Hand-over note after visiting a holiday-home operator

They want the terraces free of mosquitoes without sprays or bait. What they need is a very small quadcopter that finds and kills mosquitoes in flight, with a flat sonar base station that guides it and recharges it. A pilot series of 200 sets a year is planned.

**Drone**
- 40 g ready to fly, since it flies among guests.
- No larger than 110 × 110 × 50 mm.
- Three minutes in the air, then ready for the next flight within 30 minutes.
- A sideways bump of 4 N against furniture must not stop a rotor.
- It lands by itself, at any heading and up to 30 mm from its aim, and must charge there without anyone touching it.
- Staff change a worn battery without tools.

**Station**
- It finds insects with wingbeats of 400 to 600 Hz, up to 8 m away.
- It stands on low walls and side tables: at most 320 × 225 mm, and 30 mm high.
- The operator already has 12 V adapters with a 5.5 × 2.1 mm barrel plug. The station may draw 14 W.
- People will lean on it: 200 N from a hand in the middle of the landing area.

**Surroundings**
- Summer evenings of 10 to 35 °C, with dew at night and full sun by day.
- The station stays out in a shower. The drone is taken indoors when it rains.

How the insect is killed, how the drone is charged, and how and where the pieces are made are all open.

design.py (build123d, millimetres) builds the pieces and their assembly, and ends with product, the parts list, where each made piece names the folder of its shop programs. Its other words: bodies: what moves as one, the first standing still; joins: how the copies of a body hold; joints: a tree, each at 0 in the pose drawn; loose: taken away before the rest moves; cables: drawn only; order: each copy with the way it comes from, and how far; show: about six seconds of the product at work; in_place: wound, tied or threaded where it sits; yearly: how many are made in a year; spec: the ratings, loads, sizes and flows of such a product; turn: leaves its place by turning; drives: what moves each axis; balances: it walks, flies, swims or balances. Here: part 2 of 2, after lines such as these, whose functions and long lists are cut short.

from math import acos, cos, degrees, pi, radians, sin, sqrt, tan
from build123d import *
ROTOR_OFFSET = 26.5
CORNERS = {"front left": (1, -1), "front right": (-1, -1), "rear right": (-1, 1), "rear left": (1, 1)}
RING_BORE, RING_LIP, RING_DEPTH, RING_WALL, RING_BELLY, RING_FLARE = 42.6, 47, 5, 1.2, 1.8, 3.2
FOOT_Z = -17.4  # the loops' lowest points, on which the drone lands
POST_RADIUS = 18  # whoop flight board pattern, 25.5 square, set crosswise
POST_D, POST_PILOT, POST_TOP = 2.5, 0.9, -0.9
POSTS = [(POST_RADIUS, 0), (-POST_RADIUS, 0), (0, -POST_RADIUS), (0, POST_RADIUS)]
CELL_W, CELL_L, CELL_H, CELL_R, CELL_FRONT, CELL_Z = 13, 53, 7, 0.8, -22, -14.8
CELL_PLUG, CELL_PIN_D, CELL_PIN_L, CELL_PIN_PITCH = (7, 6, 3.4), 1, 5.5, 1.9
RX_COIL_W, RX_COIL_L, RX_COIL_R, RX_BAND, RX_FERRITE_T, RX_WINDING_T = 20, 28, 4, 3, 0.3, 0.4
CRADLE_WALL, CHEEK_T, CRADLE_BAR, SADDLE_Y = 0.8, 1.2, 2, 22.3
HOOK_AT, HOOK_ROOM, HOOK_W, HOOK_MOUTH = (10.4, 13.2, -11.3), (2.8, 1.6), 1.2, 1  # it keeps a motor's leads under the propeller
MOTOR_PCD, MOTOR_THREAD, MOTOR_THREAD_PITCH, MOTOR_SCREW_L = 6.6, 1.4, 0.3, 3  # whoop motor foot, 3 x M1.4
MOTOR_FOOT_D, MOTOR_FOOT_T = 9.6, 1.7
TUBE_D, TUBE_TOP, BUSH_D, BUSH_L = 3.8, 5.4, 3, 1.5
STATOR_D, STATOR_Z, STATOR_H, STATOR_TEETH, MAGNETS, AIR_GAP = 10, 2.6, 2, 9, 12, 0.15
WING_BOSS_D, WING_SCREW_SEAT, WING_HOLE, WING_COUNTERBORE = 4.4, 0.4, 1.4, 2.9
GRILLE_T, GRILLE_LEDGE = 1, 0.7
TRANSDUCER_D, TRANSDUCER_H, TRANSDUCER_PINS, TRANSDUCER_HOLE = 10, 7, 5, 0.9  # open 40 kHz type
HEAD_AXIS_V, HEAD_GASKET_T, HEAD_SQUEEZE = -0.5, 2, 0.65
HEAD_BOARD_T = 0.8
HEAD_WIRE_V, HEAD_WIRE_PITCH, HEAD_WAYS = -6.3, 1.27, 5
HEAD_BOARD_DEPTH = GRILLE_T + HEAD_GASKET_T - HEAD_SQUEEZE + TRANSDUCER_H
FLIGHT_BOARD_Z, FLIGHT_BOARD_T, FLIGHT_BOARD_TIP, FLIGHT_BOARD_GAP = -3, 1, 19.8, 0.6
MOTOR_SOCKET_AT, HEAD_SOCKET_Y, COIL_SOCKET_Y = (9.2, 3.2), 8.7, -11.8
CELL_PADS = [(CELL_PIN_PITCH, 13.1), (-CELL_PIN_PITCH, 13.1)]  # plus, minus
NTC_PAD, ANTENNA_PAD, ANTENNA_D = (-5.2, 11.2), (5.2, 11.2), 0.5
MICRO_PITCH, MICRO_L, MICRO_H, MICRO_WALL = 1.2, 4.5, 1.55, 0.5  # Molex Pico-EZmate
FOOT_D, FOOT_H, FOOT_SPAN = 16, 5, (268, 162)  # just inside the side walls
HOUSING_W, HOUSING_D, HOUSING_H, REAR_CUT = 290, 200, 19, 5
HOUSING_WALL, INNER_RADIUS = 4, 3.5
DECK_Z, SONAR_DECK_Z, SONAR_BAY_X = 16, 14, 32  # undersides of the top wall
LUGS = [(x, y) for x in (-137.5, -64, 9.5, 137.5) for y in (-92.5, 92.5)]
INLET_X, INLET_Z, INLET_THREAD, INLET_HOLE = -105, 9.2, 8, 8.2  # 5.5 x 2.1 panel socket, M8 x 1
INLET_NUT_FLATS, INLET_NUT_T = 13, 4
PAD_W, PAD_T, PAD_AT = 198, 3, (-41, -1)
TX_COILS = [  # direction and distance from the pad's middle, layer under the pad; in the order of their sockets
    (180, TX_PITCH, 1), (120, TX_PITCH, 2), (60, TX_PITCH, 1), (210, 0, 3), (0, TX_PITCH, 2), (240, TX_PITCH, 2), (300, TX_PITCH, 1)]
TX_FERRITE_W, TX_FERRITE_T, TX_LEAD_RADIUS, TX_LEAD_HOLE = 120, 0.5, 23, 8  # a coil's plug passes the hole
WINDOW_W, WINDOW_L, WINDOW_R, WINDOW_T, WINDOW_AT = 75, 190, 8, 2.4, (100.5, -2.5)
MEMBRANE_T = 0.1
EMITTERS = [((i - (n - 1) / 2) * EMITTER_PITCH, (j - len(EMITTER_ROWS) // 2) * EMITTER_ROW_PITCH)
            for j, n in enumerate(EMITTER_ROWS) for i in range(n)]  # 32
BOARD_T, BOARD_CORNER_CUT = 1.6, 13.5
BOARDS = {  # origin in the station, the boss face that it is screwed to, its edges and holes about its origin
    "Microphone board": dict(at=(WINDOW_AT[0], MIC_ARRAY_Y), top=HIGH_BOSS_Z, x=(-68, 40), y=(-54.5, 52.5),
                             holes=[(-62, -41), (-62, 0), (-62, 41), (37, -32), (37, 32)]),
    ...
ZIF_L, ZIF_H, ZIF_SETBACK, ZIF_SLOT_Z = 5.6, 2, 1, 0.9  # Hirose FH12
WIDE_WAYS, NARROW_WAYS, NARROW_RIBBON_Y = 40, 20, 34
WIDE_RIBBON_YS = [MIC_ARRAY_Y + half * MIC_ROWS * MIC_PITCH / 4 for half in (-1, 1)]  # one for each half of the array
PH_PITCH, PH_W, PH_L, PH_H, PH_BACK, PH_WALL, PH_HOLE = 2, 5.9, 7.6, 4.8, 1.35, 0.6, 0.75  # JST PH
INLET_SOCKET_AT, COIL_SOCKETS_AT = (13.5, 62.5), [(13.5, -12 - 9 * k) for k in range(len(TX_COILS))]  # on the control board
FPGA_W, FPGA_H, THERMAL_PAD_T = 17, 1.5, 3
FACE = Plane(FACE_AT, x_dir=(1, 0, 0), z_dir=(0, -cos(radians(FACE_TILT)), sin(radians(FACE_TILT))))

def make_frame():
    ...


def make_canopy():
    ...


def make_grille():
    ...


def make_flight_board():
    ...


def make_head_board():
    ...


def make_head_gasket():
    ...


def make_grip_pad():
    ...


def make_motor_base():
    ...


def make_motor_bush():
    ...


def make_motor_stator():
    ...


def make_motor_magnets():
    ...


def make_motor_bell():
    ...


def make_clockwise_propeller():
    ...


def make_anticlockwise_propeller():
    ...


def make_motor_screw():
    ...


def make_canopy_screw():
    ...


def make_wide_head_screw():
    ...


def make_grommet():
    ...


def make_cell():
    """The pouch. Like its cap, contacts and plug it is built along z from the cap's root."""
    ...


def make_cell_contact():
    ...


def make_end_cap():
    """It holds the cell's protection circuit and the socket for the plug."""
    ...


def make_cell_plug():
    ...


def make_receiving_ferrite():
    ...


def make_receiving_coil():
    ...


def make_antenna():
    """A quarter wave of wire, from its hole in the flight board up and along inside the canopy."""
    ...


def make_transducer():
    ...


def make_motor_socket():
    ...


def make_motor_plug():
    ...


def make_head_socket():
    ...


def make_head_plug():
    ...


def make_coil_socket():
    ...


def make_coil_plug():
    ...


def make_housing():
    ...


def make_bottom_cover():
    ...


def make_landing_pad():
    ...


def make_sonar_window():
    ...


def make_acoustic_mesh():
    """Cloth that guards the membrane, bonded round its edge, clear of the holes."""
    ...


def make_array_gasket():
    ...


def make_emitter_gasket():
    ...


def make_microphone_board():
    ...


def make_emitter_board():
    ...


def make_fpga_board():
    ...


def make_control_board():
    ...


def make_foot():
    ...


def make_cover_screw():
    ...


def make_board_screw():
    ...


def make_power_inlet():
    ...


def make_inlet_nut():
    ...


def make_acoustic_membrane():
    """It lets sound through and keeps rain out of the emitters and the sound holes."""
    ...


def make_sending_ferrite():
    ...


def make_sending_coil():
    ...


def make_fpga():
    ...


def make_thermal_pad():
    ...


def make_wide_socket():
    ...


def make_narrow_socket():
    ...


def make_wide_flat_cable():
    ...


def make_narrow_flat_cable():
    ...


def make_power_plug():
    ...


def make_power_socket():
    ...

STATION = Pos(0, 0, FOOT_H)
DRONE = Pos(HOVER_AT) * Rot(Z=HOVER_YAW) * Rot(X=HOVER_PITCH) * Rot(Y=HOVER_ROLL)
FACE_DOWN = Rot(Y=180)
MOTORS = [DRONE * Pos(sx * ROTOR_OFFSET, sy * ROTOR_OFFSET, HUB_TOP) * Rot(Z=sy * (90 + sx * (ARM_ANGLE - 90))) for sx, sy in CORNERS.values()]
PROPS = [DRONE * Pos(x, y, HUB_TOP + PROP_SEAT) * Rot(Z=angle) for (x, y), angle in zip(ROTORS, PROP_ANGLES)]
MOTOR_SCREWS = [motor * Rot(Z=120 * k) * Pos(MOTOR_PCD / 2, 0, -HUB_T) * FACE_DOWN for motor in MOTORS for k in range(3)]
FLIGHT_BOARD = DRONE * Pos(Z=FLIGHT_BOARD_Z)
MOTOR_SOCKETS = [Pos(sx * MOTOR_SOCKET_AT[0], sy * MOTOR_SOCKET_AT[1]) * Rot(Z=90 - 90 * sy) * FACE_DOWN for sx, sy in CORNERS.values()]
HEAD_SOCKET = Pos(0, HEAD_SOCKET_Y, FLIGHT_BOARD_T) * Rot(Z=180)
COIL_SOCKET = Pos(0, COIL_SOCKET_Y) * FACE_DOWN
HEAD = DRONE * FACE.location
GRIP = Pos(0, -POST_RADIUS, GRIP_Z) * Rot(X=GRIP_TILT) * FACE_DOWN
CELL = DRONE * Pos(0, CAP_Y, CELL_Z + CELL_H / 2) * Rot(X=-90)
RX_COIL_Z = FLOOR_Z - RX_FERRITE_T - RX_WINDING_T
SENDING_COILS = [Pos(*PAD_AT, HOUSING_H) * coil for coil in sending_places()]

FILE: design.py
BOARD_PLACES = {name: STATION * Pos(*b["at"], b["top"] - BOARD_T) for name, b in BOARDS.items()}
PH_SOCKETS = [Pos(INLET_SOCKET_AT) * FACE_DOWN, *[Pos(at) * Rot(Z=-90) * FACE_DOWN for at in COIL_SOCKETS_AT]]
INLET = STATION * Pos(INLET_X, HOUSING_D / 2, INLET_Z) * Rot(X=-90)
WIDE_SOCKETS = [(*end, y) for y in WIDE_RIBBON_YS for end in (("FPGA board", 1), ("Microphone board", -1))]  # board, the edge's side, y in the station
NARROW_SOCKETS = [("FPGA board", 1, NARROW_RIBBON_Y), ("Emitter board", -1, NARROW_RIBBON_Y),
                  ("FPGA board", -1, NARROW_RIBBON_Y), ("Control board", 1, NARROW_RIBBON_Y)]


def socket_mouth(board, side, y):
    """Where a flat cable enters its socket, about the board's origin."""
    return BOARDS[board]["x"][side > 0] - side * ZIF_SETBACK, y - BOARDS[board]["at"][1]


def socket_place(board, side, y):
    return BOARD_PLACES[board] * Pos(socket_mouth(board, side, y)) * Rot(Z=90 - 90 * side)


def copies(piece, places):
    return [place * piece for place in places]


if __name__ == "__main__":
    assembly = Compound(children=[
        STATION * make_housing(),  # Housing-1
        STATION * make_bottom_cover(),  # Bottom cover-1
        STATION * Pos(*PAD_AT, HOUSING_H) * make_landing_pad(),  # Landing pad-1
        STATION * Pos(*WINDOW_AT, HOUSING_H) * make_sonar_window(),  # Sonar window-1
        STATION * Pos(*WINDOW_AT, HOUSING_H + WINDOW_T) * make_acoustic_membrane(),  # Acoustic membrane-1
        STATION * Pos(*WINDOW_AT, HOUSING_H + WINDOW_T + MEMBRANE_T) * make_acoustic_mesh(),  # Acoustic mesh-1
        BOARD_PLACES["Microphone board"] * Pos(Z=BOARD_T) * make_array_gasket(),  # Array gasket-1
        BOARD_PLACES["Microphone board"] * make_microphone_board(),  # Microphone board-1
        BOARD_PLACES["Emitter board"] * Pos(Z=BOARD_T) * make_emitter_gasket(),  # Emitter gasket-1
        BOARD_PLACES["Emitter board"] * make_emitter_board(),  # Emitter board-1
        BOARD_PLACES["FPGA board"] * make_fpga_board(),  # FPGA board-1
        BOARD_PLACES["Control board"] * make_control_board(),  # Control board-1
        *copies(make_transducer(), [BOARD_PLACES["Emitter board"] * Pos(x, y, BOARD_T) for x, y in EMITTERS]),  # Emitter
        BOARD_PLACES["FPGA board"] * make_fpga(),  # FPGA-1
        BOARD_PLACES["FPGA board"] * Pos(Z=-FPGA_H) * make_thermal_pad(),  # Thermal pad-1
        *copies(make_wide_socket(), [socket_place(*s) * Rot(X=180) for s in WIDE_SOCKETS]),  # Wide socket
        *copies(make_narrow_socket(), [socket_place(*s) * Rot(X=180) for s in NARROW_SOCKETS]),  # Narrow socket
        *copies(make_wide_flat_cable(), [socket_place(*s) * Pos(Z=-ZIF_SLOT_Z) for s in WIDE_SOCKETS[::2]]),  # Wide flat cable
        *copies(make_narrow_flat_cable(), [socket_place(*s) * Pos(Z=-ZIF_SLOT_Z) for s in NARROW_SOCKETS[::2]]),  # Narrow flat cable
        *copies(make_power_socket(), [BOARD_PLACES["Control board"] * s for s in PH_SOCKETS]),  # Power socket
        *copies(make_power_plug(), [BOARD_PLACES["Control board"] * s for s in PH_SOCKETS]),  # Power plug
        INLET * make_power_inlet(),  # Power inlet-1
        INLET * Pos(Z=-HOUSING_WALL - INLET_NUT_T) * make_inlet_nut(),  # Inlet nut-1
        *copies(make_sending_coil(), [STATION * coil for coil in SENDING_COILS]),  # Sending coil
        STATION * Pos(*PAD_AT, DECK_Z) * make_sending_ferrite(),  # Sending ferrite-1
        *copies(make_board_screw(), [BOARD_PLACES[n] * Pos(h) * FACE_DOWN for n, b in BOARDS.items() for h in b["holes"]]),  # Board screw
        *copies(make_cover_screw(), [STATION * Pos(lug) * FACE_DOWN for lug in LUGS]),  # Cover screw
        *copies(make_foot(), [STATION * spot for spot in GridLocations(*FOOT_SPAN, 2, 2)]),  # Foot
        DRONE * make_frame(),  # Frame-1
        DRONE * make_canopy(),  # Canopy-1
        HEAD * Pos(Z=-GRILLE_T) * make_grille(),  # Grille-1
        HEAD * Pos(0, HEAD_AXIS_V, TRANSDUCER_H - HEAD_BOARD_DEPTH) * make_head_gasket(),  # Head gasket-1
        HEAD * Pos(0, HEAD_AXIS_V, -HEAD_BOARD_DEPTH) * make_transducer(),  # Head transducer-1
        HEAD * Pos(Z=-HEAD_BOARD_DEPTH - HEAD_BOARD_T) * make_head_board(),  # Head board-1
        FLIGHT_BOARD * make_flight_board(),  # Flight board-1
        FLIGHT_BOARD * Pos(ANTENNA_PAD) * make_antenna(),  # Antenna-1
        *copies(make_grommet(), [FLIGHT_BOARD * Pos(post) for post in POSTS]),  # Grommet
        *copies(make_canopy_screw(), [DRONE * Pos(*post, WING_SCREW_SEAT) for post in POSTS[:2]]),  # Canopy screw
        *copies(make_wide_head_screw(), [DRONE * Pos(*post, POST_TOP) for post in POSTS[2:]]),  # Wide head screw
        *copies(make_motor_socket(), [FLIGHT_BOARD * s for s in MOTOR_SOCKETS]),  # Motor socket
        *copies(make_motor_plug(), [FLIGHT_BOARD * s for s in MOTOR_SOCKETS]),  # Motor plug
        FLIGHT_BOARD * HEAD_SOCKET * make_head_socket(),  # Head socket-1
        FLIGHT_BOARD * HEAD_SOCKET * make_head_plug(),  # Head plug-1
        FLIGHT_BOARD * COIL_SOCKET * make_coil_socket(),  # Coil socket-1
        FLIGHT_BOARD * COIL_SOCKET * make_coil_plug(),  # Coil plug-1
        DRONE * GRIP * make_grip_pad(),  # Grip pad-1
        CELL * make_cell(),  # Cell-1
        CELL * make_end_cap(),  # End cap-1
        *copies(make_cell_contact(), [CELL * spot for spot in GridLocations(CELL_PIN_PITCH, 0, 3, 1)]),  # Cell contact
        CELL * make_cell_plug(),  # Cell plug-1
        DRONE * Pos(Z=RX_COIL_Z + RX_WINDING_T) * make_receiving_ferrite(),  # Receiving ferrite-1
        DRONE * Pos(Z=RX_COIL_Z) * make_receiving_coil(),  # Receiving coil-1
        *copies(make_motor_base(), MOTORS),  # Motor base
        *copies(make_motor_bush(), [motor * Pos(Z=z) for motor in MOTORS for z in (0, TUBE_TOP - BUSH_L)]),  # Motor bush
        *copies(make_motor_stator(), MOTORS),  # Motor stator
        *copies(make_motor_magnets(), MOTORS),  # Motor magnets
        *copies(make_motor_bell(), MOTORS),  # Motor bell
        *copies(make_motor_screw(), MOTOR_SCREWS),  # Motor screw
        *copies(make_clockwise_propeller(), PROPS[0::2]),  # Clockwise propeller
        *copies(make_anticlockwise_propeller(), PROPS[1::2]),  # Anticlockwise propeller
    ])


# ---------------------------------------------------------------- Product
def point(place, *xyz):
    return list((place * Pos(*xyz)).position)


def way(place, *xyz):
    return list((place * Pos(*xyz)).position - place.position)


def named(piece, count, first=1):
    return [f"{piece}-{k}" for k in range(first, first + count)]


def made(name, material, finish):
    return {name: {"folder": name.lower().replace(" ", "_"), "material": material, "finish": finish}}


def bought(name, sold_as, material, finish, grams, **more):
    return {name: {"bought": sold_as, "material": material, "finish": finish, "grams": grams, **more}}


def male_thread(d, pitch, length):
    return [{"male": True, "d": d, "pitch": pitch, "from": [0, 0, 0], "to": [0, 0, -length]}]


def put(names, direction, travel):
    return {"put": [names] if isinstance(names, str) else names, "from": direction, "travel": travel}


def group(name, first, *steps):
    return {"group": name, "steps": [{"put": [first]}, *steps]}


def lead(body, d, colour, points):
    """A wire through points in its body's own frame; at each it runs parallel to the line between the neighbours."""
    place, points = {"drone": DRONE, "station": STATION}[body], [Vector(p) for p in points]
    headings = [(b - a).normalized() for a, b in zip(points[:1] + points[:-1], points[1:] + points[-1:])]
    return {"d": d, "finish": f"{colour} plastic", "through": [[body, point(place, p), way(place, h)] for p, h in zip(points, headings)]}


def motor_lead(sx, sy, k):
    """Phase k of -1, 0, 1: from the plug, through the hook and along the inner loop to the motor's foot."""
    x, y, z = MOTOR_SOCKET_AT[0] + k * MICRO_PITCH, MOTOR_SOCKET_AT[1] + MICRO_L / 2, FLIGHT_BOARD_Z - 0.9
    lane = HOOK_AT[0] + 0.7 * k
    route = [(x, y, z), (x, y + 1.5, z - 0.3), (lane, 9.3, -7), (lane, 11.1, -10.4), (lane, *HOOK_AT[1:]), (lane + 0.2, 17, -12.2),
             (11.4 + 0.5 * k, 22.6 - 0.45 * k, -13.2),
             (16 + 0.25 * k, 25.9 - 0.6 * k, -13.5), (19.5, 27 - 0.65 * k, -13.35), (ROTOR_OFFSET - MOTOR_FOOT_D / 2, 27 - 0.65 * k, -13.35)]
    return lead("drone", 0.6, "black", [(sx * x, sy * y, z) for x, y, z in route])


def cell_lead(d, colour, x, pad):
    """From the cell's plug, round a loop, along the slit in the cradle's roof and up to a hole in the flight board."""
    y, z, bend = CELL_FRONT + CELL_L + CELL_PLUG[1] / 2, CELL_Z + CELL_H / 2, 4.3
    loop = [(x, y + bend * sin(radians(a)), z + bend - bend * cos(radians(a))) for a in (0, 15, 50, 90, 135, 180)]
    return lead("drone", d, colour, [*loop, (x, 29, -3.8), (x, SADDLE_Y, -5.6), (x, POST_RADIUS, -6.4),
                                     ((x + 2 * pad[0]) / 3, pad[1] + 1.6, -5.4), (*pad, FLIGHT_BOARD_Z)])


def head_lead(k, colour):
    """Its loop lets the canopy lift off far enough to reach the plug."""
    x, y, z = k * MICRO_PITCH, HEAD_SOCKET_Y - MICRO_L / 2, FLIGHT_BOARD_Z + FLIGHT_BOARD_T + 0.9
    ends = [FACE.from_local_coords((k * HEAD_WIRE_PITCH, HEAD_WIRE_V, -HEAD_BOARD_DEPTH - HEAD_BOARD_T - back)) for back in (2, 0)]
    loop = [(0.7 * k - 1.2, *spot) for spot in ((3, 1.9), (5.5, 4), (9, 4.2), (11.2, 6.2), (9, 8.5), (0, 12), (-3.8, 10.5), (-5.6, 7.2))]
    return lead("drone", 0.6, colour, [(x, y, z), (x, y - 1.5, z + 0.5), *loop, *ends])


def receiving_lead(k):
    x, y, z = k * MICRO_PITCH, COIL_SOCKET_Y + MICRO_L / 2, FLIGHT_BOARD_Z - 0.9
    rim, winding = RX_COIL_W / 2, RX_COIL_Z + RX_WINDING_T / 2
    return lead("drone", 0.4, "brown", [(x, y, z), (x, y + 1.5, z - 0.3), (1 + x, -4.5, -5.6), (4.6, -1.5 - k, -6), (rim + 1.4, -k, -8),
                                        (rim + 1.6, -k, -14.3), (rim + 1, -k, winding + 0.3), (rim - 0.5, -k, winding)])


def power_plug_wire(socket, k):
    """Where pole k of -0.5, 0.5 leaves that socket's plug, and two points further out."""
    plug = STATION.inverse() * BOARD_PLACES["Control board"] * socket
    return [Vector(point(plug, -k * PH_PITCH, PH_WALL + PH_L + out, PH_H / 2)) for out in (0, 2.5, 6)]


def inlet_lead(k, colour):
    x, y = INLET_X + 3 * k, HOUSING_D / 2 - 13
    return lead("station", 1.3, colour, [*power_plug_wire(PH_SOCKETS[0], k), (x, y - 2, INLET_Z), (x, y, INLET_Z)])


def sending_lead(coil, socket, k):
    """From the coil's plug, along under the ferrite and up through its hole."""
    plug, winding = power_plug_wire(socket, k), Vector(point(coil, TX_LEAD_RADIUS, 0, 0))
    along = Vector(winding.X - plug[-1].X, winding.Y - plug[-1].Y).normalized()
    winding += along.cross(Vector(UP)) * k * PH_PITCH
    hole = Vector(winding.X, winding.Y, DECK_Z - TX_FERRITE_T)
    return lead("station", 0.8, "brown", [*plug[:2], plug[-1] + along * 3, hole - along * 3 - (0, 0, 2.8), hole, winding])


UP, DOWN = [0, 0, 1], [0, 0, -1]
ABOVE, BELOW, ASTERN, AHEAD = way(DRONE, 0, 0, 1), way(DRONE, 0, 0, -1), way(DRONE, 0, 1, 0), way(HEAD, 0, 0, 1)

BANK, BANK_AXIS = degrees(acos(ABOVE[2])), Vector(ABOVE).cross(Vector(UP)).normalized()
LOWEST_LOOP = Vector(point(DRONE, 34, -44, FOOT_Z + 0.4))
LEVELLED = LOWEST_LOOP + (Vector(point(DRONE, 0, 0, FOOT_Z)) - LOWEST_LOOP).rotate(Axis((0, 0, 0), BANK_AXIS), BANK)
CLIMB = LEVELLED - Vector(point(STATION, *PAD_AT, HOUSING_H + PAD_T))
STRIKE = 70


def fly(seconds, turns, slide, level):
    spin = {f"{corner} rotor": 360 * turns * sx * sy for corner, (sx, sy) in CORNERS.items()}
    return {"move": {**spin, "flight.slide": slide, "flight.turn": BANK * level}, "seconds": seconds, "steady": True}


MOTOR = "brushless outrunner motor 1002, 19000 KV, 3.8 V 5 A, shaft 1.5"
PROPELLER = "whoop propeller 1635, 40 mm, three blades, for a 1.5 shaft, balanced"
STICK_CELL = "lithium polymer stick cell 3.8 V 300 mAh 60C, for charging at 0.6 A, with protection circuit and NTC thermistor"
RX_COIL = "wireless charging receiver coil 28 x 20 on flexible ferrite, with cover film, 12.6 uH, 1.1 A"
TRANSDUCER = "ultrasonic transducer 40 kHz, open type, 10 x 7, 30 Vpp"
GREY, DARK, WHITE = "#5a5b5d plastic", "#48494a plastic", "#f2f1ef plastic"
MOTOR_NUMBERS = range(1, len(CORNERS) + 1)
COIL_LAYERS = [[f"Sending coil-{k}" for k, coil in enumerate(TX_COILS, 1) if coil[2] == layer] for layer in (1, 2, 3)]
SONAR_SCREWS, OTHER_SCREWS = [sum(len(BOARDS[f"{name} board"]["holes"]) for name in pair) for pair in (("Microphone", "Emitter"), ("FPGA", "Control"))]

product = {
    "name": "Mosquito-hunting micro quadcopter with sonar base station",
    "yearly": 200,  # a pilot series: the product is still a prototype
    "balances": True,
    "pieces": {
        **made("Frame", "PA12", GREY),
        **made("Canopy", "PA12", GREY),
        **made("Grille", "resin", "#77787a plastic"),
        **made("Head gasket", "foam", "black foam"),
        **made("Grip pad", "foam", "black foam"),
        **made("Flight board", "FR4", "black plastic"),
        **made("Head board", "FR4", "green plastic"),
        **made("Housing", "ASA", WHITE),
        **made("Bottom cover", "aluminium 5052-H32", "anodised aluminium"),
        **made("Landing pad", "PC", "#e2e2e2 plastic"),
        **made("Sonar window", "ASA", "#38393a plastic"),
        **made("Acoustic mesh", "fabric", DARK),
        **made("Array gasket", "foam", "black foam"),
        **made("Emitter gasket", "foam", "black foam"),
        **made("Microphone board", "FR4", "green plastic"),
        **made("Emitter board", "FR4", "green plastic"),
        **made("FPGA board", "FR4", "green plastic"),
        **made("Control board", "FR4", "green plastic"),
        **bought("Motor base", MOTOR, "aluminium 7075", "aluminium", 0.25, threads=[
            {"male": False, "d": MOTOR_THREAD, "pitch": MOTOR_THREAD_PITCH, "from": point(hole, 0, 0, 0), "to": point(hole, 0, 0, MOTOR_FOOT_T)}
            for hole in PolarLocations(MOTOR_PCD / 2, 3)]),
        **bought("Motor bush", MOTOR, "sintered bronze", "bronze", 0.05),
        **bought("Motor stator", MOTOR, "copper on silicon steel", "copper", 0.85),
        **bought("Motor magnets", MOTOR, "neodymium", "nickel", 0.35),
        **bought("Motor bell", MOTOR, "aluminium and steel", "#ececec paint", 0.7),
        **bought("Clockwise propeller", f"{PROPELLER}, clockwise", "PC", WHITE, 0.35),
        **bought("Anticlockwise propeller", f"{PROPELLER}, anticlockwise", "PC", WHITE, 0.35),
        **bought("Motor screw", "micro machine screw M1.4 x 3, cross recess, locking patch", "stainless steel 304", "stainless steel", 0.05,
                 threads=male_thread(MOTOR_THREAD, MOTOR_THREAD_PITCH, MOTOR_SCREW_L)),
        "Canopy screw": {"bought": "TAPPING 1.2x5"},
        **bought("Wide head screw", "thread-forming screw 1.2 x 4, washer head 4", "stainless steel 304", "stainless steel", 0.1,
                 threads=male_thread(1.2, -0.5, 4)),
        **bought("Grommet", "silicone damping grommet for a 3.5 hole, 1 mm board", "silicone", "black rubber", 0.05),
        **bought("Cell", STICK_CELL, "foil pouch, lithium polymer", "white plastic", 9.3),
        **bought("End cap", STICK_CELL, "ABS", "white plastic", 0.6),
        **bought("Cell contact", STICK_CELL, "brass", "brass", 0.04),
        **bought("Cell plug", "keyed battery plug, 2 poles 15 A and a sense pin", "PA6", "white plastic", 0.35),
        **bought("Receiving coil", RX_COIL, "copper", "copper", 0.6),
        **bought("Receiving ferrite", RX_COIL, "ferrite", "black plastic", 0.6),
        **bought("Antenna", "wire antenna 2.4 GHz, 31 mm", "copper", "white plastic", 0.03, flexible=True),
        **bought("Head transducer", TRANSDUCER, "aluminium and piezo ceramic", "black plastic", 0.7),
        **bought("Motor socket", "Molex Pico-EZmate socket, 3 ways, 3 A", "LCP", "black plastic", 0.04),
        **bought("Motor plug", "Molex Pico-EZmate plug, 3 ways, 3 A", "LCP", "white plastic", 0.03),
        **bought("Head socket", "Molex Pico-EZmate socket, 5 ways", "LCP", "black plastic", 0.06),
        **bought("Head plug", "Molex Pico-EZmate plug, 5 ways", "LCP", "white plastic", 0.05),
        **bought("Coil socket", "Molex Pico-EZmate socket, 2 ways", "LCP", "black plastic", 0.03),
        **bought("Coil plug", "Molex Pico-EZmate plug, 2 ways", "LCP", "white plastic", 0.02),
        **bought("Emitter", TRANSDUCER, "aluminium and piezo ceramic", "aluminium", 0.7),
        **bought("FPGA", "FPGA XC7A100T-FTG256, 1.5 W", "epoxy", "black plastic", 0.9),
        **bought("Thermal pad", "soft thermal gap pad 15 x 15 x 3, 5 W/mK", "silicone", "blue rubber", 2),
        **bought("Wide socket", "flat cable ZIF socket Hirose FH12-40S-0.5SH", "LCP", "beige plastic", 0.5),
        **bought("Narrow socket", "flat cable ZIF socket Hirose FH12-20S-0.5SH", "LCP", "beige plastic", 0.3),
        **bought("Wide flat cable", "flat flexible cable, 40 ways at 0.5, 50 long", "PET", "white plastic", 0.55, flexible=True),
        **bought("Narrow flat cable", "flat flexible cable, 20 ways at 0.5, 50 long", "PET", "white plastic", 0.3, flexible=True),
        **bought("Power socket", "JST PH socket S2B-PH-K, 2 A", "PA6", "white plastic", 0.15),
        **bought("Power plug", "JST PH plug PHR-2, 2 A", "PA6", "white plastic", 0.1),
        "Power inlet": {"bought": "JACK 5.5x2.1"},
        "Inlet nut": {"bought": "ISO4035 M8x1"},
        **bought("Sending coil", "wireless charging transmitter coil 50 mm, 24 turns of litz wire, 55 uH, 2 A", "copper", "copper", 5.5),
        **bought("Sending ferrite", "flexible ferrite sheet 120 x 120 x 0.5, self-adhesive, die cut", "ferrite", "black plastic", 30),
        **bought("Acoustic membrane", "ePTFE acoustic vent membrane, IP67, self-adhesive, die cut", "ePTFE fabric", "black plastic", 0.6),
        "Board screw": {"bought": "TAPPING 2.2x6"},
        "Cover screw": {"bought": "TAPPING 2.9x9.5"},
        "Foot": {"bought": f"FOOT {FOOT_D}x{FOOT_H}"},
    },
    "bodies": {
        "station": ["Housing-1"],
        "drone": ["Frame-1", "Canopy-1", "Grille-1", "Head gasket-1", "Head transducer-1", "Head board-1", "Flight board-1", "Antenna-1",
                  "Head socket-1", "Head plug-1", "Coil socket-1", "Coil plug-1", "Cell-1", "Cell plug-1", "Receiving coil-1",
                  "Receiving ferrite-1", "End cap-1", *named("Cell contact", 3), *named("Grommet", 4), *named("Canopy screw", 2),
                  *named("Wide head screw", 2), *named("Motor socket", 4), *named("Motor plug", 4), *named("Motor base", 4),
                  *named("Motor bush", 8), *named("Motor stator", 4), *named("Motor screw", 12), "Grip pad-1"],
        **{f"{corner} rotor": [f"Motor bell-{k}", f"Motor magnets-{k}", f"{'Clockwise' if k % 2 else 'Anticlockwise'} propeller-{(k + 1) // 2}"]
           for k, corner in zip(MOTOR_NUMBERS, CORNERS)},
    },
    "joins": [
        ["Landing pad-1", "Housing-1", "glue"],
        *[[coil, "Landing pad-1", "glue"] for coil in COIL_LAYERS[0]],
        *[[f"Sending coil-{lower}", f"Sending coil-{upper}", "glue"] for lower, upper in ((2, 3), (5, 7), (6, 1), (4, 2))],
        ["Sending ferrite-1", "Housing-1", "glue"],
        ["Sonar window-1", "Housing-1", "glue"],
        ["Acoustic membrane-1", "Sonar window-1", "glue"],
        ["Acoustic mesh-1", "Acoustic membrane-1", "glue"],
        ["Emitter gasket-1", "Emitter board-1", "glue"],  # self-adhesive
        ["Array gasket-1", "Sonar window-1", "glue"],  # self-adhesive
        ["Thermal pad-1", "FPGA-1", "glue"],  # it is only tacky, and the cover squeezes it
        ["FPGA-1", "FPGA board-1", "solder"],
        *[[foot, "Bottom cover-1", "glue"] for foot in named("Foot", 4)],
        *[[emitter, "Emitter board-1", "solder"] for emitter in named("Emitter", len(EMITTERS))],
        *[[f"Wide socket-{k + 1}", f"{board}-1", "solder"] for k, (board, _, _) in enumerate(WIDE_SOCKETS)],
        *[[f"Narrow socket-{k + 1}", f"{board}-1", "solder"] for k, (board, _, _) in enumerate(NARROW_SOCKETS)],
        *[[socket, "Control board-1", "solder"] for socket in named("Power socket", len(PH_SOCKETS))],
        # Every plug holds by its contacts and a friction lock, and comes out by hand
        *[[f"Power plug-{k}", f"Power socket-{k}", "press"] for k in range(1, len(PH_SOCKETS) + 1)],
        ["Grille-1", "Canopy-1", "glue"],
        ["Head gasket-1", "Head transducer-1", "glue"],
        ["Head transducer-1", "Head board-1", "solder"],
        *[[part, "Flight board-1", "solder"] for part in ("Antenna-1", "Head socket-1", "Coil socket-1", *named("Motor socket", 4))],
        *[[f"Motor plug-{k}", f"Motor socket-{k}", "press"] for k in MOTOR_NUMBERS],
        ["Head plug-1", "Head socket-1", "press"],
        ["Coil plug-1", "Coil socket-1", "press"],
        ["Grip pad-1", "Frame-1", "glue"],
        ["End cap-1", "Frame-1", "snap"],
        ["End cap-1", "Cell-1", "glue"],
        *[[contact, "Cell-1", "solder"] for contact in named("Cell contact", 3)],  # by way of the protection circuit in the cap
        ["Cell plug-1", "End cap-1", "press"],
        ["Receiving ferrite-1", "Frame-1", "glue"],
        *[[f"Clockwise propeller-{k}", f"Motor bell-{2 * k - 1}", "press"] for k in (1, 2)],
        *[[f"Anticlockwise propeller-{k}", f"Motor bell-{2 * k}", "press"] for k in (1, 2)],
    ],
    "joints": [
        {"name": "flight", "type": "turn-slide", "on": "station", "moves": "drone", "loose": True, "at": list(LOWEST_LOOP),
         "axis": list(CLIMB.normalized()), "about": list(BANK_AXIS), "range": {"slide": [-CLIMB.length, STRIKE], "turn": [0, BANK]}},
        *[{"name": f"{corner} rotor", "type": "hinge", "on": "drone", "moves": f"{corner} rotor", "at": point(motor, 0, 0, STATOR_Z), "axis": ABOVE}
          for corner, motor in zip(CORNERS, MOTORS)],
    ],
    # Direct drive. 19000 rpm/V is 0.5 mN m an ampere: 1 A and 10 g of thrust in hover, 2 A rated, 3 A and about 26 g at the peak.
    "drives": [{"joint": f"{corner} rotor", "by": [f"Motor stator-{k}", f"Motor bell-{k}"], "rated": 0.001, "peak": 0.0015, "speed": 45000 * 6}
               for k, corner in zip(MOTOR_NUMBERS, CORNERS)],
    # Drone rails:   VBAT  3.8 V, 4.8 A in hover, 12 A peak, from the cell by two 22 AWG leads; a third lead brings its thermistor.
    #                +3V0  30 mA from the flight board's regulator, for the radio controller, the inertial sensor and the head.
    #   Each motor: its own controller and three 10 A half bridges on the flight board, three leads, one keyed plug. The winding would bear
    #   5 A; the controller reads a shunt in every pulse and holds it to the plug's 3 A, and stops a rotor that is blocked. It has no
    #   encoder and no brake: the controller reads the back EMF and brakes electrically.
    #   Head: the transducer's driver, a microphone and its echo amplifier on the head board, five leads to the flight board.
    #   Receiving coil: two leads to the flight board's charger, which gives the cell 0.6 A and pauses at 45 °C, as does the sending coil.
    # Station rails: +12V  from an outside adapter, by the inlet and two leads to the control board's fuse and its 1.1 A limiter.
    #                +3V3  0.5 A on the control board; +3V3 0.8 A, +1V8 0.1 A and +1V0 1.3 A on the FPGA board;
    #                      20 mA on the emitter board.
    #   380 microphones: clock buffers and shift registers on their board, two wide flat cables to the FPGA board.
    #   32 emitters: 16 dual drivers on their board, narrow flat cable to the FPGA board; the other one feeds that from the control board.
    #   Seven sending coils: two leads, a plug and a relay each; the control board's full bridge feeds the one under the drone. At the
    #   worst place, 17 off that coil's middle, 3.8 uH and 1.4 A give the 4.6 V that the charger needs.
    # There is no stop button: the drone disarms on the app's command, on loss of the link, on low voltage and while it charges.
    "cables": [
        *[motor_lead(sx, sy, k) for sx, sy in CORNERS.values() for k in (-1, 0, 1)],
        *[cell_lead(1.3, colour, pad[0], pad) for colour, pad in zip(("red", "black"), CELL_PADS)],
        cell_lead(0.6, "white", 0, NTC_PAD),
        *[head_lead(k - HEAD_WAYS // 2, colour) for k, colour in enumerate(("red", "yellow", "white", "black", "green"))],
        *[receiving_lead(k) for k in (-0.5, 0.5)],
        inlet_lead(-0.5, "red"),
        inlet_lead(0.5, "black"),
        *[sending_lead(coil, socket, k) for coil, socket in zip(SENDING_COILS, PH_SOCKETS[1:]) for k in (-0.5, 0.5)],
    ],
    "order": [
        {"put": ["Housing-1"]},
        put("Landing pad-1", UP, 20),
        *[put(coil, DOWN, 30) for layer in COIL_LAYERS for coil in layer],
        put("Sending ferrite-1", DOWN, 30),
        put("Sonar window-1", UP, 20),
        put("Acoustic membrane-1", UP, 20),
        put("Acoustic mesh-1", UP, 20),
        put("Power inlet-1", [0, 1, 0], 20),
        put("Inlet nut-1", [0, -1, 0], 12),  # the nut stands still and the inlet is turned into it, with sealant under its collar; then both are potted
        put("Array gasket-1", DOWN, 30),
        group("microphones", "Microphone board-1", put(["Wide socket-2", "Wide socket-4"], DOWN, 10)),
        put("@microphones", DOWN, 30),
        group("emitters", "Emitter board-1", put("Narrow socket-2", DOWN, 10), put(named("Emitter", len(EMITTERS)), UP, 10),
              put("Emitter gasket-1", UP, 10)),
        put("@emitters", DOWN, 30),
        put(named("Board screw", SONAR_SCREWS), DOWN, 30),
        group("beam former", "FPGA board-1", put(["FPGA-1", "Wide socket-1", "Wide socket-3", "Narrow socket-1", "Narrow socket-3"], DOWN, 10)),
        put("@beam former", DOWN, 30),
        group("control", "Control board-1", put(["Narrow socket-4", *named("Power socket", len(PH_SOCKETS))], DOWN, 10)),
        put("@control", DOWN, 30),
        put(named("Board screw", OTHER_SCREWS, SONAR_SCREWS + 1), DOWN, 30),

        # the flat cables are bowed into the open sockets and latched
        {"put": named("Wide flat cable", 2) + named("Narrow flat cable", 2), "in_place": "threaded"},
        {"put": ["Power plug-1"], "path": [[0, 7, 0], [0, 0, -20]]},
        {"put": named("Power plug", len(TX_COILS), 2), "path": [[7, 0, 0], [0, 0, -20]]},
        put("Thermal pad-1", DOWN, 20),
        put("Bottom cover-1", DOWN, 20),
        put(named("Cover screw", len(LUGS)), DOWN, 20),
        put(named("Foot", 4), DOWN, 10),
        group("flight controller", "Flight board-1",
              put(["Coil socket-1", *named("Motor socket", 4)], BELOW, 6),
              put("Coil plug-1", BELOW, 6),  # the coil hangs on its leads until the board is in
              put(["Head socket-1", "Antenna-1"], ABOVE, 6),
              *[put(f"Grommet-{k + 1}", way(DRONE, Vector(post).normalized()), 8) for k, post in enumerate(POSTS)]),
        group("transmitter", "Head board-1", put("Head transducer-1", AHEAD, 6), put("Head gasket-1", AHEAD, 6)),
        group("head", "Canopy-1", put("@transmitter", AHEAD, 16), put("Grille-1", AHEAD, 6)),
        group("drone", "Frame-1",
              {"put": ["Grip pad-1"], "path": [way(DRONE, 0, 0, -3), way(DRONE, 0, -25, 0)]},
              *[put([f"Motor {part}-{k}" for part in ("base", "stator", "magnets", "bell")] + named("Motor bush", 2, 2 * k - 1), ABOVE, 25)
                for k in MOTOR_NUMBERS],
              put(named("Motor screw", 12), BELOW, 8),
              put("@flight controller", ABOVE, 15),  # the cell's plug goes ahead of it, and out through the empty cradle
              put(named("Wide head screw", 2), ABOVE, 25),
              put(named("Motor plug", 4), BELOW, 20),
              put(named("Clockwise propeller", 2) + named("Anticlockwise propeller", 2), ABOVE, 15),
              put("Head plug-1", ABOVE, 25),
              put("@head", ABOVE, 30),
              put(named("Canopy screw", 2), ABOVE, 30),
              put(["Receiving ferrite-1", "Receiving coil-1"], BELOW, 8),
              put(["Cell-1", "End cap-1", *named("Cell contact", 3)], ASTERN, 85),
              put("Cell plug-1", ASTERN, 25)),
        put("@drone", UP, 30),
    ],
    "show": [fly(0.8, 3, 0, 0), fly(0.7, 8, STRIKE, 0), fly(1.2, 12, -CLIMB.length / 2, 1), fly(1.2, 15, -CLIMB.length, 1),
             fly(0.8, 15.5, -CLIMB.length, 1), fly(0.8, 20, -CLIMB.length / 2, 1), fly(0.8, 24, 0, 0)],
    "spec": {"grams": 850, "volts": 12, "watts": 14, "loads": [
        {"on": "Frame-1", "newtons": 4, "way": ASTERN, "at": point(DRONE, ROTOR_OFFSET, -ROTOR_OFFSET - RING_LIP / 2, 0)},  # a bump of 10 g
        {"on": "Landing pad-1", "newtons": 200, "way": DOWN, "at": point(STATION, *PAD_AT, HOUSING_H + PAD_T)}]},  # a leaning hand
}
